I want us to start making a soprano ukulele. Players keep asking for a good handmade one that they can take to a club night, and we have room for about 40 a year. I'd like to sell it at around €650. That means no more than €110 in materials and bought parts for each one, and about €500 in total for forms and jigs before the first is sold. How it's made and who we buy from is up to you.

It has to go in the soprano case I already buy, which is 540 mm long, 175 mm wide and 75 mm deep inside. Keep it under 400 g, because people hold it up with one arm. It's tuned G4 C4 E4 A4 with ordinary fluorocarbon soprano sets, made for scales of 330 to 350 mm. The strings are 0.52 to 0.74 mm thick and pull 25 to 35 N each at pitch. Beginners overtighten, so nothing should give way with 200 N on the four together. The player's chest also pushes on the back; allow 50 N anywhere on it.

It must be easy to play: at least 8 mm between strings at the nut, and under 3 mm from string to fret at the twelfth. People should tune it with finger and thumb, without tools, and it should stay in tune for an evening. It'll live in heated rooms in winter and go out on damp summer nights, so I don't want tuners that slip whenever the weather turns.

---

**What the case leaves me**

The strings pull 35 + 32 + 25 + 34 = 126 N at pitch. The brief asks for 200 N; I work to 220 N, or 55 N a string.

I take a scale of 346 mm, near the top of the range, because longer fret spaces suit adult fingers. The main layout choice is which fret sits at the body. With a 240 mm body and the joint at the twelfth, the whole comes to 529 mm. A joint at the fourteenth gives easier high notes but adds 19 mm of neck, and 548 mm doesn't go in a 540 mm case. The twelfth-fret joint also puts the saddle 65 mm from the tail, almost at the widest part of the body, where the top moves most freely. The saddle stands 2 mm beyond the scale, since pressing a string down stretches it sharp.

The lower bout is 164 mm wide, the waist 102 and the upper bout 130. The saddle's top stands 9.5 mm off the soundboard, so the case would allow a body about 65 mm deep. I use 57 at the tail and 50 at the neck and leave the rest for padding.

**A thin box that has to carry the strings**

Soundboard and back are 1.8 mm walnut and the sides 1.5 mm. A spruce top would be lighter, but one walnut plank supplies the plates, sides and neck, and that helps the materials budget.

The strings pull the bridge forward 9.5 mm above its glue: 220 × 9.5 = 2.1 N m of tipping. The glue face is 66 × 17 mm, so shear is 220/1122 = 0.2 MPa and the peel at its rear edge 6 × 2090/(66 × 17²) = 0.7 MPa. The top resists the tipping between the tail and a brace 140 mm from it, with 2090/140 = 15 N at each. A maple pad, 74 × 28 × 1.5 mm, backs the bridge. Just ahead of it the bare plate sees 15 × 64.5/(74 × 1.8²/6) = 24 MPa, which walnut takes.

A second top brace sits at 194 mm, so the 44 mm soundhole lies between the two. The back has braces at 61 and 144 mm. With 50 N in the middle of the longer one, 160 mm, the bending stress is 50 × 160/4/(5 × 10²/6) = 24 MPa. Between the braces the plate spans 83 mm; if a 60 mm width shares the load, it sees about 32 MPa. All four braces are spruce, 5 × 10 mm, hollowed toward ends 3 mm high. The hollows are the weak place: 50 N right over one, 11 mm from the end of the longer back brace, gives 50 × 11 × 149/160/(5 × 3.6²/6) = 47 MPa.

A 1.5 mm edge is too narrow to glue a plate to, so linings widen it to 4.5 mm. A solid 3 mm strip bent round the waist would strain by 3/(2 × 31) = 4.8 %. Three 1 mm mahogany plies strain by at most 1.7 % each and still give solid wood for notches, where the brace ends sit. Kerfed strip bends easily too, but its cuts would break up the notch floors.

**Neck and joint**

The neck is one piece of walnut. A separate head, scarfed on, would save timber if the neck were slim throughout, but the heel needs a block 45.5 mm deep anyway. A head leaning back 13° reaches only 35 mm deep at its tip, so it comes out of the same block. The strings then fall 11 to 12° behind the nut, more than the 8° of the nut's grooves, and bed on the whole groove floor.

The weakest part is the throat, about 10 mm past the nut. Taken as a half ellipse 38 mm wide and 11.4 deep, its modulus is 0.19 × 19.1 × 11.4² = 470 mm³. With the strings about 10 mm from its centre, that is 220 × 10/470 = 4.7 MPa, low even with the grain 13° off.

At the body a dovetail would need hand fitting on every instrument. I use two 6 × 30 mm beech dowels and glue. The strings pass 7.2 mm in front of the soundboard's face there. If the joint hinged on that face, the dowel 19 mm behind it would carry 220 × 7.2/19 = 83 N, spread over about 260 mm² of glue in the neck. The rosewood fretboard runs on over the soundboard and neck block, so the joint doesn't depend on the dowels alone.

The nut is 35 mm wide with strings 9.5 mm apart. The strings rise from 5 mm above the neck's face at the nut to 9.5 mm at the saddle, so they pass the twelfth at 7.24 mm. Less 4 mm of board and 0.8 of fret, that leaves 2.44 mm. The saddle rests loose in its slot, so it can be lowered or shimmed.

**Tuners that don't slip**

Geared tuners hold well and tune finely, but they add weight at the far end of the neck and cost more. I choose bought 1:1 friction pegs with the buttons behind the head. The price is coarse tuning: one turn takes up about 14 mm of string.

The A string at 35 N on a 2.26 mm radius unwinds with 0.08 N m. Two nylon washers at mean radii of 3.4 and 3.9 mm, with friction of 0.2, need 0.08/(0.2 × 0.0073) = 55 N of clamping to hold it. Set to 145 N, they hold 0.21 N m. Raising the pitch then takes about 0.29 N m, or 13 N at each end of a 22 mm button. I specify a spring-loaded set, so that the spring keeps up the clamping as the head shrinks and swells. Each peg is rated for 62 N, as the A string pulls 220 × 35/126 = 61 N at my own load; a set rated for 50 N would fall 11 N short. On the A string's radius 62 N makes 0.14 N m, which the washers hold as set. The pegs stand 30 and 34 mm apart across the head and 36.5 along it, so the turning buttons always clear each other.

**Making forty a year**

No moulded or die-cut part pays here. The forms are a hot bending form, a lining form and an outside mould.

- The soundboard is routed and the back laser-cut, both flat with 2.5 mm of overhang. They are trimmed flush on the closed box, which also removes the laser's burnt edge.
- Sides are steamed and bent over the hot form. Linings are glued up over theirs, then routed.
- Blocks, braces, pad, head plate and heel cap are routed from flat stock.
- The neck is routed in several set-ups, which asks for no undercuts from behind.
- Fretboard and bridge are routed, then slotted with slitting saws, so the fret and string slots are straight and run out at their ends. The saddle's slot has closed, round ends and is routed.
- Nut and saddle are milled from melamine, which is hard and even.

Pegs, dowels, fret wire, pearl dots and strings are bought.

**Order of assembly**

Sides and blocks go into the mould, then the linings, then the braces in their notches. The soundboard goes on with its pad, then the back; both are trimmed and rounded. The neck, with head plate and heel cap on, is dowelled and glued to the box. The fretboard follows with frets and dots fitted. The whole is sanded, filled and varnished with the fretboard and the bridge's place masked, and then the bridge is glued to bare wood. Collars are pressed into the head; front washers and posts go in from the front, and rear washers, buttons and screws from behind. Nut, saddle and strings come last.

**Against the brief**

- Case: met, at 529 × 164 × 67 mm with strings on.
- Mass under 400 g: about 350 g from the volumes of the pieces; to be weighed.
- Scale 330 to 350 mm: met, 346.
- String spacing at the nut: met, 9.5 mm between centres and at least 8.8 mm clear.
- Height at the twelfth: 2.44 mm as made, so met before the neck gives under the strings; to be measured strung.
- 200 N on the strings: the wood and glue worked out above have margin at 220 N: the top sees 24 MPa where walnut breaks at about 100, and the bridge's peel is 0.7 MPa where walnut splits at about 4. With all four overtightened in proportion the A string pulls 200 × 35/126 = 56 N, and the pegs are rated for 62 N each. The knots are the doubt that remains. A doubled A-string knot presses on its seat in the bridge with about 23 MPa at pitch and 37 MPa at 56 N, and may dent it. To be tested; if it dents, a hard washer must go under each knot, and that isn't in the model yet.
- 50 N on the back: to be tested. The highest stress on paper is 47 MPa, near a brace's end, where clear spruce breaks at about 70. Should one crack there, the hollows must be made shallower.
- Finger tuning and holding pitch: to be tested. Both rest on the bought peg and on how its screw is set. A slipping peg is cured by a part turn of that screw, which does need a screwdriver. The maker still has to give the spring's rate, to work out whether the clamping stays above 55 N as the head shrinks.
- Winter and summer: to be tested. The brace grain runs across the plate grain, so dry air strains those joints, and the inside is unvarnished. The moisture content at which the wood is glued has to be fixed before release.
- Cost: not costed, so neither the €110 in materials and bought parts nor the €500 in forms and jigs is shown; both need pricing before release. One walnut plank, friction pegs, melamine and simple forms all serve it, though pegs rated for 62 N may cost more than a set for 50 N.

design.py (build123d, millimetres) builds the pieces and their assembly, and ends with product, the parts list, where each made piece names the folder of its shop programs. Its other words: bodies: what moves as one, the first standing still; joins: how the copies of a body hold; joints: a tree, each at 0 in the pose drawn; holds_by: the pair that keeps a setting, or hand, or load; cables: drawn only; order: each copy with the way it comes from, and how far; show: about six seconds of the product at work; stands: false if it is held, hung or bolted down; carries: the load of its use; yearly: how many are made in a year; spec: the ratings, loads, sizes and flows of such a product.

FILE: design.py
"""Soprano ukulele in solid walnut, with four friction pegs.

Body and neck are drawn with X across, Y toward the head and Z toward the back, from the soundboard's outer face.
What is glued to the front is drawn with Z up from its glue face.
"""
from functools import cache
from math import copysign, cos, radians, sin, sqrt, tan

from build123d import *


# Body: the right half of the outline, from the tail seam to the neck, as bends (radius, angle) that run into each other
BOUTS = [(146, 11), (62, 97), (159, 18), (28, -63), (138, 10), (47, 101), (185, 6)]
TAIL_FLAT = 4
TAIL_DEPTH, BACK_SLOPE, ARCH_R = 57, 1.7, 4600
PLATE_T, SIDE_T = 1.8, 1.5
EDGE_R = 1
OVERHANG = 2.5  # of top and back beyond the rim, until they are trimmed on the closed box
SOUNDHOLE_D, SOUNDHOLE_Y = 44, 167
LINING_T, LINING_H, LINING_PLIES = 3, 7, 3  # laminated, and notched after bending
SEAM_GAP, SIDE_HOLE = 1, 7  # the sides close at the tail, and keep clear of each other and the dowels under the heel
NECK_BLOCK, TAIL_BLOCK, BLOCK_R = (45, 20), (61, 12), 5  # width and thickness of each, corner radius
BRACE_W, BRACE_H, BRACE_END, BRACE_TUCK, SCALLOP, SCALLOP_R = 5, 10, 3, 5, 22, 40
TOP_BRACES, BACK_BRACES = (194, 140), (144, 61)  # from the tail
BRACE_PLAY, NOTCH_PLAY = 0.2, 0.1  # from a brace's end to the side; for the glue across its notch
PAD_L, PAD_W, PAD_T, PAD_R = 74, 28, 1.5, 4
DOWEL_D, DOWEL_L, DOWEL_IN_NECK, DOWEL_Z = 6, 30, 14, (8, 19)
DOWEL_HOLE, DOWEL_ROOM = 6.1, 1  # for the glue

# Neck, from the body joint
SCALE = 346
NUT_Y = SCALE / 2
NUT_W, JOINT_W = 35, 44.5
NUT_T, NECK_DEPTH = 5, (13, 17)  # deep at the nut and at the body
HEEL_H, CAP_T = 45.5, 2.5
CAP_L, CAP_W = 10, 10.5
HEAD_ANGLE, HEAD_T, VENEER_T = 13, 10, 1.5
HEAD_L, CROWN_DROP, CROWN_W, CROWN_R, CORNER_R = 113.5, 9, 58.5, 50, 1.5
PEG_HOLE, VENEER_HOLE = 7, 7.5
PEGS = [(-15, 35), (-17, 71.5), (17, 71.5), (15, 35)]  # on the head, from the A string to the G string
BUTTON_TURNS = [60, 22, 25, 35]
HEAD = Pos(0, NUT_Y + NUT_T, 0) * Rot(HEAD_ANGLE, 0, 0)
ROUND = 0.55  # the fullness of a quarter circle


def half_width(y):
    return (JOINT_W + (NUT_W - JOINT_W) * y / NUT_Y) / 2


def shaft_row(y):
    return y, 0, y, NECK_DEPTH[1] + (NECK_DEPTH[0] - NECK_DEPTH[1]) * y / NUT_Y, half_width(y), 2, 0.3, ROUND


def head_row(y, half, depth=HEAD_T, side=HEAD_T - CORNER_R, flat=None):
    foot, crest = ((HEAD * Pos(0, y, z)).position for z in (0, depth))
    return foot.Y, foot.Z, crest.Y, crest.Z, half, side, flat or half - CORNER_R, ROUND


# Sections of the neck: foot (y, z), crest (y, z), half width, straight side, half of the flat back, fullness
HEEL = [
    (-10, HEEL_H, CAP_L, HEEL_H, CAP_W / 2, 14, 0.3, ROUND),
    (-10, 29, 11.2, 37, 8, 7, 0.3, 0.47),
    (-9, 11, 14, 29.5, 17, 3, 0.3, 0.33),
    (-4, 0, 19, 23.3, half_width(0), 2, 0.3, 0.33),
    (15, 0, 26.5, 18.9, half_width(15), 2, 0.3, 0.44),
    (32, 0, 36.5, 16.8, half_width(32), 2, 0.3, 0.52),
    shaft_row(48),
    shaft_row(62),
]
SHAFT = [HEEL[-1], shaft_row(160)]
THROAT = [SHAFT[-1], shaft_row(169), head_row(0, 17.5, 13.2, 2, 0.8), head_row(10, 19.1, 11.4, 3, 5),
          head_row(20, 22.2, 10.4, 5.3, 13.5), head_row(30, 25.2, HEAD_T, 7.6, 22), head_row(40, 26.5)]
HEADSTOCK = [THROAT[-1], head_row(55, 27.3), head_row(80, 28.3), head_row(120, 29.7)]
FOOT = 3  # the sections run on past the faces that trim them

# Front
BOARD_T, BOARD_END, BOARD_POINT = 4, 14, 6
FRETS = [SCALE * 2 ** (-n / 12) - NUT_Y for n in range(1, 13)]
FRET_W, FRET_H, TANG_H, FRET_BEVEL = 1.6, 0.8, 1.4, 35
FRET_SLOT_W, FRET_SLOT_H = 0.6, 1.7  # the standard slot for barbed fret wire
DOT_D, DOT_T, DOT_HOLE = 4, 1.5, 4.1
DOTS = [(x, (FRETS[n - 1] + FRETS[n - 2]) / 2) for n, x in ((5, 0), (7, 0), (10, 0), (12, -6.5), (12, 6.5))]
NUT_H, NUT_R, NUT_SEAT = 5.8, 2, 5
GROOVE_FALL = 8  # degrees; less than the strings fall to the posts, so that they bed on the whole floor
NUT_PITCH, BRIDGE_PITCH = 9.5, 14  # from string to string
STRING_D = [0.52, 0.66, 0.74, 0.57]  # A, E, C, G in fluorocarbon, which pull 35, 32, 25 and 34 N at pitch
GROOVE_W = [0.6, 0.75, 0.8, 0.65]  # sawn for each string, in nut and bridge
COMPENSATION, STRING_WRAP = 2, 700  # of the saddle; degrees round the post
BRIDGE_L, BRIDGE_W, BRIDGE_H, BRIDGE_FRONT, BRIDGE_R = 66, 17, 6.5, 5, 1.5
WING_T, WING_R = 2.5, 6
KNOT_D, KNOT_Z, KNOT_DEPTH, STRING_SLOT_L, STRING_SLOT_H = 3, 3.4, 3, 9, 4.5
SADDLE_L, SADDLE_T, SADDLE_H, SADDLE_SEAT, SADDLE_R = 50, 2.4, 6.5, 3, 1  # the standard 2.4 saddle slot
SADDLE_PLAY = 0.1  # it lifts out, to be lowered or shimmed

# Friction peg, bought as a set and drawn along Z from the back of the head. Its screw draws the nylon washers onto the
# collars through the set's own spring, which lies inside the button and isn't drawn
POST_D, POST_PLAY, POST_L, BARREL_D = 5, 0.08, 34, 4
STRING_HOLE, STRING_HOLE_AT, STRING_HOLE_MOUTH = 1.2, 3.5, 2
SHOULDER_D, SHOULDER_T, SQUARE, SQUARE_L, STEM_TOP, CHAMFER = 8, 1.5, 4, 9, 12, 0.3
SLEEVE_L, SLEEVE_GRIP = 5, 0.08  # the sleeve is knurled, and its ribs bite into the head
FRONT_COLLAR = (10, 1.2, 0.6)  # flange diameter, thickness, edge radius
REAR_COLLAR = (11, 3, 0.6)
WASHER_D, WASHER_BORE, WASHER_T = 10, 5.3, 1
SOCKET_DEPTH, TAP_DEPTH = 9, 6.5
SCREW_D, SCREW_PITCH, SCREW_L = 2.5, 0.45, 12  # M2.5
SCREW_HEAD_D, SCREW_HEAD_H, SCREW_RIM, RECESS = 5, 2.1, 0.9, (2.8, 0.6, 1.3)
SCREW_HOLE, COUNTERBORE_D, COUNTERBORE_H = 2.7, 5.3, 2
HUB_D, HUB_H, BUTTON_H = 10, 3, 17
BUTTON = [  # height, length, thickness, fullness of the flanks and of the tips
    (HUB_H, HUB_D, HUB_D, ROUND, ROUND),
    (4.2, 11, 10, 0.53, 0.55),
    (6, 15, 9.9, 0.42, 0.58),
    (8, 19.6, 9.8, 0.3, 0.62),
    (10.5, 22, 9.6, 0.24, 0.65),
    (13.5, 20.8, 9.2, 0.24, 0.65),
    (15.7, 16.5, 8.4, 0.3, 0.62),
    (BUTTON_H, 10.5, 7.2, 0.4, 0.58),
]
STRING_PULL = 220  # newtons, all four at their highest
TUNING_TORQUE = 0.35  # newton metres at most, against string and friction


@cache
def rim(inset=0):
    """The right half of the outline, from tail to neck, so far inside it."""
    with BuildLine():
        edges = [Line((0, inset), (TAIL_FLAT, inset))]
        for radius, angle in BOUTS:
            edges.append(JernArc(edges[-1] @ 1, edges[-1] % 1, radius - inset * copysign(1, angle), angle))
        edges.append(Line(edges[-1] @ 1, (0, (edges[-1] @ 1).Y)))
    return [e.edge() for e in edges]


def rim_at(y, inset):
    """The X at which the rim crosses y."""
    return Wire(rim(inset)).closest_points(Edge.make_line((0, y), (ARCH_R, y)))[0].X


BODY_L = (rim()[-1] @ 1).Y
SADDLE_Y = BODY_L + NUT_Y - SCALE - COMPENSATION
FRONT_FACE = -HEAD_T - VENEER_T
SHOULDER_Z = FRONT_FACE - FRONT_COLLAR[1] - WASHER_T
POST_TIP = STEM_TOP - POST_L
BUTTON_Z = REAR_COLLAR[1] + WASHER_T
BRIDGE_REAR = BRIDGE_FRONT - BRIDGE_W
BRIDGE_FLOOR = [(BRIDGE_REAR, BRIDGE_H - STRING_SLOT_H), (BRIDGE_REAR + STRING_SLOT_L, BRIDGE_H)]
NUT_FLOOR = [(0, NUT_SEAT), (NUT_T, NUT_SEAT - NUT_T * tan(radians(GROOVE_FALL)))]
BACK = Pos(0, 0, TAIL_DEPTH) * Rot(-BACK_SLOPE, 0, 0)


def plan(inset=0):
    with BuildSketch() as face:
        with BuildLine():
            add(rim(inset))
            mirror(about=Plane.YZ)
        make_face()
    return face.sketch


def strip(inset, thickness, span=slice(None)):
    """A bent strip along the right half of the rim, seen on its edge."""
    outer, inner = rim(inset)[span], rim(inset + thickness)[span]
    with BuildSketch() as face:
        with BuildLine():
            add(outer + inner)
            Line(outer[0] @ 0, inner[0] @ 0)
            Line(outer[-1] @ 1, inner[-1] @ 1)
        make_face()
    return face.sketch


def beyond_arch(depth):
    """All that lies behind the back's arch, taken so far under its outer face."""
    with BuildPart() as room:
        with BuildSketch(Plane.XZ.offset(TAIL_FLAT)):
            Rectangle(BODY_L, TAIL_DEPTH)
            with Locations((0, -ARCH_R)):
                Circle(ARCH_R - depth, mode=Mode.SUBTRACT)
        extrude(amount=-BODY_L - 2 * TAIL_FLAT)
    return room.part.moved(BACK)


def depth_at(x, y, under=0):
    """Z of the back, so far under its outer face."""
    return TAIL_DEPTH - y * tan(radians(BACK_SLOPE)) - under - ARCH_R + sqrt(ARCH_R**2 - x**2)


def dowel_holes(y, depth, diameter=DOWEL_HOLE):
    with BuildPart() as holes:
        with BuildSketch(Plane.XZ.offset(-y)):
            with Locations([(0, z) for z in DOWEL_Z]):
                Circle(diameter / 2)
        extrude(amount=depth)
    return holes.part


def make_soundboard():
    with BuildPart() as top:
        with BuildSketch():
            add(plan())
            with Locations((0, SOUNDHOLE_Y)):
                Circle(SOUNDHOLE_D / 2, mode=Mode.SUBTRACT)
        extrude(amount=PLATE_T)
        fillet(top.faces().sort_by(Axis.Z)[0].outer_wire().edges(), EDGE_R)
        with BuildSketch():  # the edge stays square under the fretboard
            with Locations((0, BODY_L)):
                Rectangle(JOINT_W, BOARD_END)
            add(plan(), mode=Mode.INTERSECT)
        extrude(amount=PLATE_T)
    return top.part


def make_back():
    with BuildPart() as back:
        extrude(plan(), amount=TAIL_DEPTH + PLATE_T, dir=(0, 0, 1))
        add(beyond_arch(PLATE_T), mode=Mode.INTERSECT)
        add(beyond_arch(0), mode=Mode.SUBTRACT)
        fillet(back.faces().sort_by(SortBy.AREA)[-2:].sort_by(Axis.Z)[-1].edges(), EDGE_R)
    return back.part


@cache
def make_right_side():
    with BuildPart() as side:
        with BuildSketch(Plane.XY.offset(PLATE_T)):
            add(strip(0, SIDE_T))
        extrude(amount=TAIL_DEPTH)
        add(beyond_arch(PLATE_T), mode=Mode.SUBTRACT)
        add(dowel_holes(BODY_L, SIDE_T, SIDE_HOLE), mode=Mode.SUBTRACT)
        with Locations((0, BODY_L)):
            Box(SEAM_GAP, 4 * SIDE_T, 2 * TAIL_DEPTH, mode=Mode.SUBTRACT)
    return side.part


LINING_SPAN = slice(2, -2)  # from block to block


def on_top(y):
    return Pos(0, y, PLATE_T) * Rot(90, 0, 0)


def on_back(y):
    return Pos(0, y, depth_at(0, y, PLATE_T)) * Rot(-90 - BACK_SLOPE, 0, 0)


def brace_end(y, arched):
    """The half length of the brace at y, and how far the arch falls to its end."""
    half = min(rim_at(y + s * BRACE_W / 2, SIDE_T) for s in (-1, 0, 1)) - BRACE_PLAY
    return half, depth_at(0, y) - depth_at(half, y) if arched else 0


def notch(y, arched=False):
    """The seat for the brace at y: the brace's end bears on its floor, and is glued between its flanks."""
    half, rise = brace_end(y, arched)
    with BuildPart() as seat:
        with Locations((half, rise + BRACE_END)):
            Box(4 * LINING_T, LINING_H, BRACE_W + NOTCH_PLAY, align=(Align.CENTER, Align.MAX, Align.CENTER))
    return seat.part.moved(on_back(y) if arched else on_top(y))


@cache
def make_right_top_lining():
    with BuildPart() as lining:
        with BuildSketch(Plane.XY.offset(PLATE_T)):
            add(strip(SIDE_T, LINING_T, LINING_SPAN))
        extrude(amount=LINING_H)
        add([notch(y) for y in TOP_BRACES], mode=Mode.SUBTRACT)
    return lining.part


@cache
def make_right_back_lining():
    with BuildPart() as lining:
        extrude(strip(SIDE_T, LINING_T, LINING_SPAN), amount=TAIL_DEPTH, dir=(0, 0, 1))
        split(bisect_by=Plane(BACK).offset(-PLATE_T - LINING_H))
        add([beyond_arch(PLATE_T), *(notch(y, arched=True) for y in BACK_BRACES)], mode=Mode.SUBTRACT)
    return lining.part


def make_left_side():
    return make_right_side().mirror(Plane.YZ)


def make_left_top_lining():
    return make_right_top_lining().mirror(Plane.YZ)


def make_left_back_lining():
    return make_right_back_lining().mirror(Plane.YZ)


def block(y, width, thickness):
    with BuildPart() as part:
        with BuildSketch(Plane.XY.offset(PLATE_T)):
            with Locations((0, y)):
                RectangleRounded(width, 2 * thickness, BLOCK_R)
            add(plan(SIDE_T), mode=Mode.INTERSECT)
        extrude(amount=TAIL_DEPTH)
        add(beyond_arch(PLATE_T), mode=Mode.SUBTRACT)
    return part.part


def make_tail_block():
    return block(SIDE_T, *TAIL_BLOCK)


def make_neck_block():
    with BuildPart() as part:
        add(block(BODY_L - SIDE_T, *NECK_BLOCK))
        add(dowel_holes(BODY_L, DOWEL_L - DOWEL_IN_NECK + DOWEL_ROOM), mode=Mode.SUBTRACT)
    return part.part


def brace(y, arched=False):
    """A scalloped bar lying on its side, with its glue face along X."""
    half, rise = brace_end(y, arched)
    with BuildPart() as bar:
        with BuildSketch():
            with BuildLine():
                end = Polyline((half, rise), (half, rise + BRACE_END), (half - BRACE_TUCK, rise + BRACE_END))
                scallop = RadiusArc(end @ 1, (half - BRACE_TUCK - SCALLOP, BRACE_H), SCALLOP_R)
                Line(scallop @ 1, (0, BRACE_H))
                mirror(about=Plane.YZ)
                if arched:
                    ThreePointArc((-half, rise), (0, 0), (half, rise))
                else:
                    Line((-half, 0), (half, 0))
            make_face()
        extrude(amount=BRACE_W / 2, both=True)
    return bar.part


def make_upper_top_brace():
    return brace(TOP_BRACES[0])


def make_lower_top_brace():
    return brace(TOP_BRACES[1])


def make_upper_back_brace():
    return brace(BACK_BRACES[0], arched=True)


def make_lower_back_brace():
    return brace(BACK_BRACES[1], arched=True)


def make_bridge_pad():
    with BuildPart() as pad:
        with BuildSketch():
            RectangleRounded(PAD_L, PAD_W, PAD_R)
        extrude(amount=PAD_T)
    return pad.part


def neck_section(foot_y, foot_z, crest_y, crest_z, half, side, flat, full):
    rise = Vector(0, crest_y - foot_y, crest_z - foot_z)
    depth = rise.length
    with BuildSketch(Plane((0, foot_y, foot_z), x_dir=(1, 0, 0), z_dir=(0, -rise.Z, rise.Y))) as section:
        with BuildLine():
            Line((half, -FOOT), (half, side))
            Bezier((half, side), (half, side + full * (depth - side)), (flat + full * (half - flat), depth), (flat, depth))
            mirror(about=Plane.YZ)
            Line((flat, depth), (-flat, depth))
            Line((half, -FOOT), (-half, -FOOT))
        make_face()
    return section.sketch.face().outer_wire()


def faired(rows, steps=3):
    """More sections between the given ones, on curves that never overshoot them."""
    rates = [[v - u for u, v in zip(a, b)] for a, b in zip(rows, rows[1:])]
    slopes = [rates[0], *([2 * p * q / (p + q) if p * q > 0 else 0 for p, q in zip(a, b)] for a, b in zip(rates, rates[1:])), rates[-1]]
    return [[u + t * t * (3 - 2 * t) * rate + t * (1 - t) * ((1 - t) * p - t * q) for u, rate, p, q in zip(rows[k], rates[k], *slopes[k:k + 2])]
            for k in range(len(rates)) for t in (n / steps for n in range(steps))] + [rows[-1]]


@cache
def neck_lofts():
    """Heel, shaft, throat and head, before their faces are trimmed."""
    return [Solid.make_loft([neck_section(*row) for row in rows]) for rows in (faired(HEEL), SHAFT, faired(THROAT), HEADSTOCK)]


@cache
def make_neck():
    with BuildPart() as neck:
        add(neck_lofts())
        with BuildSketch(Plane.YZ):  # the faces for fretboard and head plate
            bend, tip = HEAD.position, (HEAD * Pos(0, 2 * HEAD_L, 0)).position
            Polygon((-HEEL_H, 0), (-HEEL_H, -HEEL_H), (tip.Y, -HEEL_H), (tip.Y, tip.Z), (bend.Y, 0), align=None)
        extrude(amount=CROWN_W, both=True, mode=Mode.SUBTRACT)
        with BuildSketch():  # the heel fits the body's shoulders
            with Locations((0, -BODY_L)):
                add(plan())
        extrude(amount=TAIL_DEPTH, mode=Mode.SUBTRACT)
        with BuildSketch(Plane(HEAD)):  # crown and peg holes
            with BuildLine():
                arc = RadiusArc((0, HEAD_L), (CROWN_W / 2, HEAD_L - CROWN_DROP), -CROWN_R)
                Polyline(arc @ 1, (CROWN_W, HEAD_L - CROWN_DROP), (CROWN_W, 2 * HEAD_L), (0, 2 * HEAD_L))
                mirror(about=Plane.YZ)
            make_face()
            with Locations(PEGS):
                Circle(PEG_HOLE / 2)
        extrude(amount=2 * HEAD_T, both=True, mode=Mode.SUBTRACT)
        crown = neck.faces().filter_by(GeomType.CYLINDER).sort_by(Axis.Y)[-2:]
        fillet([e for f in crown for e in f.edges().sort_by(Axis.Z)[1:] if abs(e.center().X) > EDGE_R], EDGE_R)
        add(dowel_holes(0, -DOWEL_IN_NECK - DOWEL_ROOM), mode=Mode.SUBTRACT)
    return neck.part


def neck_face(frame):
    """The neck's face that lies in this frame's XY plane."""
    faces = make_neck().moved(frame.inverse()).faces()
    return max((f for f in faces if abs(f.bounding_box().center().Z) + f.bounding_box().size.Z < 0.01), key=lambda f: f.area)


def make_head_plate():
    with BuildPart() as plate:
        extrude(neck_face(HEAD), amount=VENEER_T, dir=(0, 0, -1))
        with Locations(PEGS):
            Hole(VENEER_HOLE / 2)
    return plate.part


def make_heel_cap():
    with BuildPart() as cap:
        extrude(neck_face(Pos(0, 0, HEEL_H)), amount=CAP_T, dir=(0, 0, 1))
        fillet([e for e in cap.edges().group_by(Axis.Z)[-1] if e.center().Y > EDGE_R], EDGE_R)
    return cap.part


def make_fretboard():
    with BuildPart() as board:
        with BuildSketch():
            with BuildLine():
                edge = Polyline((0, NUT_Y), (NUT_W / 2, NUT_Y), (half_width(-BOARD_END), -BOARD_END))
                RadiusArc(edge @ 1, (0, -BOARD_END - BOARD_POINT), -CROWN_R)
                mirror(about=Plane.YZ)
            make_face()
        extrude(amount=BOARD_T)
        chamfer(board.edges().group_by(Axis.Z)[-1].sort_by(SortBy.LENGTH)[-2:], CHAMFER)
        with Locations([(0, y, BOARD_T) for y in FRETS]):
            Box(2 * JOINT_W, FRET_SLOT_W, 2 * FRET_SLOT_H, mode=Mode.SUBTRACT)
        with Locations([(x, y, BOARD_T) for x, y in DOTS]):
            Hole(DOT_HOLE / 2, DOT_T)
    return board.part


def make_fret(y):
    """Clipped to the board, with its ends bevelled for the hand."""
    half = half_width(y + FRET_W / 2) - CHAMFER
    with BuildPart() as fret:
        with BuildSketch(Plane.YZ):
            with BuildLine():
                crown = ThreePointArc((-FRET_W / 2, 0), (0, FRET_H), (FRET_W / 2, 0))
                Line(crown @ 1, crown @ 0)
            make_face()
            Rectangle(FRET_SLOT_W, TANG_H, align=(Align.CENTER, Align.MAX))
        extrude(amount=half, both=True)
        with BuildSketch(Plane.XZ):
            Trapezoid(2 * half, 2 * FRET_H, 90 - FRET_BEVEL, align=(Align.CENTER, Align.MIN))
            Rectangle(2 * half, TANG_H, align=(Align.CENTER, Align.MAX))
        extrude(amount=FRET_W, both=True, mode=Mode.INTERSECT)
    return fret.part


def make_dot():
    with BuildPart() as dot:
        Cylinder(DOT_D / 2, DOT_T, align=(Align.CENTER, Align.CENTER, Align.MAX))
    return dot.part


def across(pitch):
    return [(1.5 - n) * pitch for n in range(4)]


def string_slots(pitch, floor):
    """A straight saw cut for each string, down to a floor through two points (y, z)."""
    with BuildPart() as slots:
        for x, width in zip(across(pitch), GROOVE_W):
            with BuildSketch(Plane.YZ.offset(x)):
                Polygon(*floor, *((y, z + BRIDGE_H) for y, z in floor[::-1]), align=None)
            extrude(amount=width / 2, both=True)
    return slots.part


def make_nut():
    with BuildPart() as nut:
        Box(NUT_W, NUT_T, NUT_H, align=(Align.CENTER, Align.MIN, Align.MIN))
        fillet(nut.edges().group_by(Axis.Z)[-1].sort_by(Axis.Y)[1:], NUT_R)
        add(string_slots(NUT_PITCH, NUT_FLOOR), mode=Mode.SUBTRACT)
    return nut.part

def make_bridge():
    with BuildPart() as bridge:
        with Locations((0, BRIDGE_FRONT)):
            Box(BRIDGE_L, BRIDGE_W, BRIDGE_H, align=(Align.CENTER, Align.MAX, Align.MIN))
        fillet(bridge.edges().filter_by(Axis.X).group_by(Axis.Z)[-1], BRIDGE_R)
        with BuildSketch(Plane.XZ):  # scooped wings
            with Locations([(s * BRIDGE_L / 2, WING_T + WING_R) for s in (-1, 1)]):
                Circle(WING_R)
        extrude(amount=BRIDGE_W, both=True, mode=Mode.SUBTRACT)
        with BuildSketch(Plane.XY.offset(SADDLE_SEAT)):
            SlotOverall(SADDLE_L, SADDLE_T)
        extrude(amount=BRIDGE_H, mode=Mode.SUBTRACT)
        add(string_slots(BRIDGE_PITCH, BRIDGE_FLOOR), mode=Mode.SUBTRACT)
        with Locations(Plane.XZ.offset(-BRIDGE_REAR)):  # a flat seat for each knot
            with Locations([(x, KNOT_Z) for x in across(BRIDGE_PITCH)]):
                Hole(KNOT_D / 2, KNOT_DEPTH)
    return bridge.part


def make_saddle():
    with BuildPart() as saddle:
        with BuildSketch():
            SlotOverall(SADDLE_L - 4 * SADDLE_PLAY, SADDLE_T - SADDLE_PLAY)
        extrude(amount=SADDLE_H)
        fillet(saddle.edges().group_by(Axis.Z)[-1], SADDLE_R)
    return saddle.part


def make_dowel():
    with BuildPart() as dowel:
        Cylinder(DOWEL_D / 2, DOWEL_L, align=(Align.CENTER, Align.CENTER, Align.MAX))
        chamfer(dowel.edges().filter_by(GeomType.CIRCLE), 2 * CHAMFER)
    return dowel.part


def make_post():
    shank, neck = (POST_D - POST_PLAY) / 2, SHOULDER_Z - SHOULDER_T
    with BuildPart() as post:
        with BuildSketch(Plane.XZ) as profile:
            Polygon((0, POST_TIP), (BARREL_D / 2, POST_TIP), (BARREL_D / 2, neck), (SHOULDER_D / 2, neck), (SHOULDER_D / 2, SHOULDER_Z),
                    (shank, SHOULDER_Z), (shank, STEM_TOP), (0, STEM_TOP), align=None)
            chamfer([v for v in profile.vertices() if v.X > 1 and abs(v.Y - SHOULDER_Z) > 2 * SHOULDER_T], CHAMFER)
            chamfer(profile.vertices().group_by(Axis.X)[-1].sort_by(Axis.Y)[0], CHAMFER)
        revolve(axis=Axis.Z)
        with BuildSketch(Plane.XY.offset(STEM_TOP)):
            Circle(SHOULDER_D)
            Rectangle(SQUARE, SQUARE, mode=Mode.SUBTRACT)
        extrude(amount=-SQUARE_L, mode=Mode.SUBTRACT)
        with Locations((0, 0, STEM_TOP)):
            Hole(SCREW_D / 2, TAP_DEPTH)
        with Locations([Pos(s * BARREL_D / 2, 0, POST_TIP + STRING_HOLE_AT) * Rot(0, s * 90, 0) for s in (-1, 1)]):
            CounterSinkHole(STRING_HOLE / 2, STRING_HOLE_MOUTH / 2, BARREL_D / 2, counter_sink_angle=90)
    return post.part


def collar(diameter, thickness, edge):
    """A flanged bush, with its flange on Z = 0."""
    bore, sleeve = POST_D / 2, (PEG_HOLE + SLEEVE_GRIP) / 2
    with BuildPart() as bush:
        with BuildSketch(Plane.XZ) as profile:
            Polygon((bore, -SLEEVE_L), (sleeve, -SLEEVE_L), (sleeve, 0), (diameter / 2, 0), (diameter / 2, thickness), (bore, thickness), align=None)
            fillet(profile.vertices().group_by(Axis.Y)[-1].sort_by(Axis.X)[-1], edge)
            chamfer(profile.vertices().group_by(Axis.Y)[0].sort_by(Axis.X)[-1], CHAMFER)
        revolve(axis=Axis.Z)
    return bush.part


def make_front_collar():
    return collar(*FRONT_COLLAR)


def make_rear_collar():
    return collar(*REAR_COLLAR)


def make_washer():
    with BuildPart() as washer:
        with BuildSketch():
            Circle(WASHER_D / 2)
            Circle(WASHER_BORE / 2, mode=Mode.SUBTRACT)
        extrude(amount=WASHER_T)
    return washer.part


def button_section(z, length, thickness, flank, tip):
    x, y = thickness / 2, length / 2
    with BuildSketch(Plane.XY.offset(z)) as section:
        with BuildLine():
            Bezier((x, 0), (x, flank * y), (tip * x, y), (0, y))
            mirror(about=Plane.YZ)
            mirror(about=Plane.XZ)
        make_face()
    return section.sketch


def make_button():
    with BuildPart() as button:
        loft([button_section(*row) for row in BUTTON])
        extrude(button_section(*BUTTON[0]), amount=HUB_H, dir=(0, 0, -1))
        with BuildSketch():
            Rectangle(SQUARE, SQUARE)
        extrude(amount=SOCKET_DEPTH, mode=Mode.SUBTRACT)
        with Locations((0, 0, BUTTON_H)):
            CounterBoreHole(SCREW_HOLE / 2, COUNTERBORE_D / 2, COUNTERBORE_H)
    return button.part


def make_screw():
    span, width, depth = RECESS
    with BuildPart() as screw:
        with BuildSketch(Plane.XZ):
            with BuildLine():
                shank = Polyline((0, SCREW_HEAD_H), (0, -SCREW_L), (SCREW_D / 2, -SCREW_L), (SCREW_D / 2, 0),
                                 (SCREW_HEAD_D / 2, 0), (SCREW_HEAD_D / 2, SCREW_RIM))
                TangentArc(shank @ 0, shank @ 1, tangent=(1, 0))
            make_face()
        revolve(axis=Axis.Z)
        with Locations((0, 0, SCREW_HEAD_H)):
            Box(span, width, 2 * depth, mode=Mode.SUBTRACT)
            Box(width, span, 2 * depth, mode=Mode.SUBTRACT)
    return screw.part


# The instrument is held upright, with its back toward -y
BODY = Rot(90, 0, 0)
FLIP = Rot(0, 180, 0)
NECK = BODY * Pos(0, BODY_L, 0)
BOARD = NECK * FLIP
BRIDGE = BODY * Pos(0, SADDLE_Y, 0) * FLIP
NUT = BOARD * Pos(0, NUT_Y, 0)
PEG_SEATS = [NECK * HEAD * Pos(x, y, HEAD_T) for x, y in PEGS]
PEG_POSES = [seat * Rot(0, 0, turn) for seat, turn in zip(PEG_SEATS, BUTTON_TURNS)]


def fret(n):
    return BOARD * Pos(0, FRETS[n - 1], BOARD_T) * make_fret(FRETS[n - 1])


if __name__ == "__main__":
    dowel, dot, post, button, screw = make_dowel(), make_dot(), make_post(), make_button(), make_screw()
    front_collar, rear_collar, washer = make_front_collar(), make_rear_collar(), make_washer()
    assembly = Compound(children=[
        BODY * make_back(),  # Back-1
        BODY * make_soundboard(),  # Soundboard-1
        BODY * make_right_side(),  # Right side-1
        BODY * make_left_side(),  # Left side-1
        BODY * make_right_top_lining(),  # Right top lining-1
        BODY * make_left_top_lining(),  # Left top lining-1
        BODY * make_right_back_lining(),  # Right back lining-1
        BODY * make_left_back_lining(),  # Left back lining-1
        BODY * make_neck_block(),  # Neck block-1
        BODY * make_tail_block(),  # Tail block-1
        BODY * on_top(TOP_BRACES[0]) * make_upper_top_brace(),  # Upper top brace-1
        BODY * on_top(TOP_BRACES[1]) * make_lower_top_brace(),  # Lower top brace-1
        BODY * on_back(BACK_BRACES[0]) * make_upper_back_brace(),  # Upper back brace-1
        BODY * on_back(BACK_BRACES[1]) * make_lower_back_brace(),  # Lower back brace-1
        BODY * Pos(0, SADDLE_Y + BRIDGE_REAR + BRIDGE_W / 2, PLATE_T) * make_bridge_pad(),  # Bridge pad-1
        *[NECK * Pos(0, DOWEL_IN_NECK, z) * Rot(-90, 0, 0) * dowel for z in DOWEL_Z],  # Dowel
        NECK * make_neck(),  # Neck-1
        NECK * Pos(0, 0, HEEL_H) * make_heel_cap(),  # Heel cap-1
        NECK * HEAD * make_head_plate(),  # Head plate-1
        BOARD * make_fretboard(),  # Fretboard-1
        fret(1),  # Fret 1-1
        fret(2),  # Fret 2-1
        fret(3),  # Fret 3-1
        fret(4),  # Fret 4-1
        fret(5),  # Fret 5-1
        fret(6),  # Fret 6-1
        fret(7),  # Fret 7-1
        fret(8),  # Fret 8-1
        fret(9),  # Fret 9-1
        fret(10),  # Fret 10-1
        fret(11),  # Fret 11-1
        fret(12),  # Fret 12-1
        *[BOARD * Pos(x, y, BOARD_T) * dot for x, y in DOTS],  # Dot
        NUT * make_nut(),  # Nut-1
        BRIDGE * make_bridge(),  # Bridge-1
        BRIDGE * Pos(0, 0, SADDLE_SEAT) * make_saddle(),  # Saddle-1
        *[seat * Pos(0, 0, FRONT_FACE) * FLIP * front_collar for seat in PEG_SEATS],  # Front collar
        *[seat * rear_collar for seat in PEG_SEATS],  # Rear collar
        *[peg * post for peg in PEG_POSES],  # Post
        *[seat * Pos(0, 0, SHOULDER_Z) * washer for seat in PEG_SEATS],  # Front friction washer
        *[peg * Pos(0, 0, BUTTON_Z - WASHER_T) * washer for peg in PEG_POSES],  # Rear friction washer
        *[peg * Pos(0, 0, BUTTON_Z) * button for peg in PEG_POSES],  # Button
        *[peg * Pos(0, 0, BUTTON_Z + BUTTON_H - COUNTERBORE_H) * screw for peg in PEG_POSES],  # Tension screw
    ])


def at(place, *point):
    return list((place * Pos(*point)).position)


def way(place, *direction):
    return list((Vector(at(place, *direction)) - place.position).normalized())


def string(n):
    """From its knot in the bridge over saddle and nut to the post's inner side, twice round and into its hole."""
    d, seat = STRING_D[n], PEG_SEATS[n]
    x_bridge, x_nut, r = across(BRIDGE_PITCH)[n], across(NUT_PITCH)[n], d / 2
    coil, inward = BARREL_D / 2 + r, -copysign(1, PEGS[n][0])
    first, hole, wrap = SHOULDER_Z - SHOULDER_T - d, POST_TIP + STRING_HOLE_AT, radians(STRING_WRAP + inward * BUTTON_TURNS[n])
    corners = [Vector(p) for p in (
        at(BRIDGE, x_bridge, BRIDGE_REAR + KNOT_DEPTH, KNOT_Z + d), at(BRIDGE, x_bridge, -SADDLE_R, SADDLE_SEAT + SADDLE_H + r),
        at(BRIDGE, x_bridge, SADDLE_R / 2, SADDLE_SEAT + SADDLE_H + r), at(NUT, x_nut, 0, NUT_SEAT + r),
        at(NUT, x_nut, NUT_T, NUT_FLOOR[1][1] + r), at(seat, inward * coil, 0, first))]
    runs = [list((b - a).normalized()) for a, b in zip(corners, corners[1:])]
    path = [["frame", list(p), runs[k]] for p, k in zip(corners, (0, 0, 2, 2, 4, 4))]
    for k in range(1, 9):
        c, s = cos(wrap * k / 8), sin(wrap * k / 8)
        path.append(["frame", at(seat, inward * coil * c, coil * s, first + (hole - first) * k / 8), way(seat, -inward * s, c, 0)])
    return {"d": d, "finish": "white plastic", "through": path + [[TUNERS[n], at(seat, 0, 0, hole), way(PEG_POSES[n], -inward, 0, 0)]]}


def made(name, material, finish=None):
    return {name: {"folder": name.lower().replace(" ", "_"), "material": material, "finish": finish or material}}


def peg_part(name, material, finish, **more):
    return {name: {"bought": f"{PEG_SET}: {name.lower()}", "material": material, "finish": finish, **more}}


def copies(name, count=4):
    return [f"{name}-{n + 1}" for n in range(count)]


def put(names, direction, travel):
    return {"put": names, "from": direction, "travel": travel}


TUNERS = ["A peg", "E peg", "C peg", "G peg"]
PEG_SET = "ukulele friction peg set, 1:1, spring-loaded, holds 62 N"
GOLDEN = "teak"
HANDS = ("Right", "Left")
FRET_COPIES = [f"Fret {n + 1}-1" for n in range(len(FRETS))]
TOP_BARS, BACK_BARS = ["Upper top brace-1", "Lower top brace-1"], ["Upper back brace-1", "Lower back brace-1"]
BLOCKS, SIDES = ["Neck block-1", "Tail block-1"], [f"{h} side-1" for h in HANDS]
TOP_LININGS, BACK_LININGS = [f"{h} top lining-1" for h in HANDS], [f"{h} back lining-1" for h in HANDS]
UP, FRONT, REAR = [0, 0, 1], [0, 1, 0], [0, -1, 0]
HEAD_FRONT, HEAD_REAR = way(NECK * HEAD, 0, 0, -1), way(NECK * HEAD, 0, 0, 1)
GLUED = {
    "Right side-1": BLOCKS + [TOP_LININGS[0], BACK_LININGS[0]],
    "Left side-1": BLOCKS + [TOP_LININGS[1], BACK_LININGS[1]],
    **{lining: TOP_BARS for lining in TOP_LININGS},
    **{lining: BACK_BARS for lining in BACK_LININGS},
    "Soundboard-1": SIDES + BLOCKS + TOP_LININGS + TOP_BARS + ["Bridge pad-1", "Bridge-1", "Fretboard-1"],
    "Back-1": SIDES + BLOCKS + BACK_LININGS + BACK_BARS,
    "Neck block-1": copies("Dowel", 2),
    "Neck-1": SIDES + copies("Dowel", 2) + ["Heel cap-1", "Head plate-1", "Fretboard-1", "Nut-1"],
    "Fretboard-1": copies("Dot", len(DOTS)) + FRET_COPIES,  # the frets are pressed in as well, and hold by barbs that aren't drawn
}

product = {
    "name": "Soprano ukulele",
    "yearly": 40,
    "pieces": {
        **made("Back", "walnut", GOLDEN),  # cut flat; it takes its arch from braces and rim as it is glued on
        **made("Soundboard", "walnut", GOLDEN),
        **made("Right side", "walnut", GOLDEN), **made("Left side", "walnut", GOLDEN),
        **made("Right top lining", "mahogany"), **made("Left top lining", "mahogany"),
        **made("Right back lining", "mahogany"), **made("Left back lining", "mahogany"),
        **made("Neck block", "mahogany"), **made("Tail block", "spruce"), **made("Bridge pad", "maple"),
        **made("Upper top brace", "spruce"), **made("Lower top brace", "spruce"),
        **made("Upper back brace", "spruce"), **made("Lower back brace", "spruce"),
        **made("Neck", "walnut", GOLDEN), **made("Heel cap", "mahogany"), **made("Head plate", "rosewood"),
        **made("Fretboard", "rosewood"), **made("Bridge", "rosewood"),
        **made("Nut", "melamine", "#efe9d8 plastic"), **made("Saddle", "melamine", "#efe9d8 plastic"),
        "Dowel": {"bought": f"beech dowel {DOWEL_D} x {DOWEL_L}", "material": "beech", "finish": "beech"},
        "Dot": {"bought": f"mother-of-pearl dot {DOT_D} x {DOT_T}", "finish": "#f4f2ec plastic", "grams": 0.05},
        **{f"Fret {n + 1}": {"bought": f"fret wire {FRET_W} x {FRET_H}, clipped to the board", "material": "nickel silver", "finish": "nickel"}
           for n in range(len(FRETS))},
        **peg_part("Front collar", "brass", "nickel"), **peg_part("Rear collar", "brass", "nickel"),
        **peg_part("Front friction washer", "PA6", "white plastic"), **peg_part("Rear friction washer", "PA6", "white plastic"),
        **peg_part("Post", "brass", "nickel", threads=[
            {"male": False, "d": SCREW_D, "pitch": SCREW_PITCH, "from": [0, 0, STEM_TOP], "to": [0, 0, STEM_TOP - TAP_DEPTH]}]),
        **peg_part("Button", "ABS", "#f1eedc plastic"),
        "Tension screw": {"bought": f"ISO7045 M{SCREW_D}x{SCREW_L}", "finish": "chrome"},  # it comes with the peg
    },
    "bodies": {"frame": ["Neck-1"], **{
        peg: [f"{name}-{n + 1}" for name in ("Post", "Rear friction washer", "Button", "Tension screw")] for n, peg in enumerate(TUNERS)}},
    "joins": [
        *[[piece, base, "glue"] for base, pieces in GLUED.items() for piece in pieces],
        *[[bush, "Neck-1", "press"] for bush in copies("Front collar") + copies("Rear collar")],
        ["Saddle-1", "Bridge-1", "rests"],  # the strings hold it down in its slot with 80 N
    ],
    "joints": [{"name": peg, "type": "hinge", "on": "frame", "moves": peg, "at": at(seat, 0, 0, 0), "axis": HEAD_REAR,
                "holds_by": [f"Rear friction washer-{n + 1}", f"Rear collar-{n + 1}"]} for n, (peg, seat) in enumerate(zip(TUNERS, PEG_SEATS))],
    "cables": [string(n) for n in range(4)],  # each ends in a stopper knot, doubled on A and G, and its coils wind on as the post turns
    "order": [
        # In the outside mould: the rim, the braces in their notches, then top and back, which still overhang
        {"put": ["Right side-1"]}, put(BLOCKS, REAR, 70), put(["Left side-1"], [-1, 0, 0], 90),
        put(TOP_LININGS, FRONT, 20), put(BACK_LININGS, REAR, 20), put(TOP_BARS, FRONT, 20), put(BACK_BARS, REAR, 20),
        {"group": "top", "steps": [{"put": ["Soundboard-1"]}, put(["Bridge pad-1"], REAR, 20)]}, put(["@top"], FRONT, 30),
        put(["Back-1"], REAR, 30),
        # The closed box goes back on the router for the last set-up of top and back, which are trimmed flush and rounded
        put(copies("Dowel", 2), UP, 30),
        {"group": "neck", "steps": [{"put": ["Neck-1"]}, put(["Head plate-1"], HEAD_FRONT, 20), put(["Heel cap-1"], REAR, 20)]},
        put(["@neck"], UP, 30),
        {"group": "board", "steps": [{"put": ["Fretboard-1"]}, put(copies("Dot", len(DOTS)), FRONT, 10), put(FRET_COPIES, FRONT, 10)]},
        put(["@board"], FRONT, 20),
        # The instrument is sanded, filled, varnished and polished as one, with the fretboard and the bridge's place masked.
        put(["Bridge-1"], FRONT, 20),
        put(copies("Front collar"), HEAD_FRONT, 15), put(copies("Rear collar"), HEAD_REAR, 15),
        put(copies("Front friction washer"), HEAD_FRONT, 15), put(copies("Post"), HEAD_FRONT, 35),
        *[put(copies(name), HEAD_REAR, 20) for name in ("Rear friction washer", "Button", "Tension screw")],
        put(["Nut-1", "Saddle-1"], FRONT, 15),
    ],
    "show": [
        {"move": {peg: copysign(180, x) for peg, (x, _) in zip(TUNERS, PEGS)}, "seconds": 1.2},
        *[{"move": {peg: 0}, "seconds": 1.2} for peg in TUNERS[::-1]]],
    "carries": [{"on": ["Bridge-1"], "newtons": STRING_PULL, "way": UP}],
    "stands": False,
    "spec": {"size": [164, None, 529], "grams": 350, "loads": [
        *[{"on": post, "newtons": STRING_PULL / 4, "way": way(seat, 0, -1, 0), "at": at(seat, 0, 0, POST_TIP + STRING_HOLE_AT)}
          for post, seat in zip(copies("Post"), PEG_SEATS)],
        *[{"joint": peg, "newton_metres": TUNING_TORQUE} for peg in TUNERS]]},
}
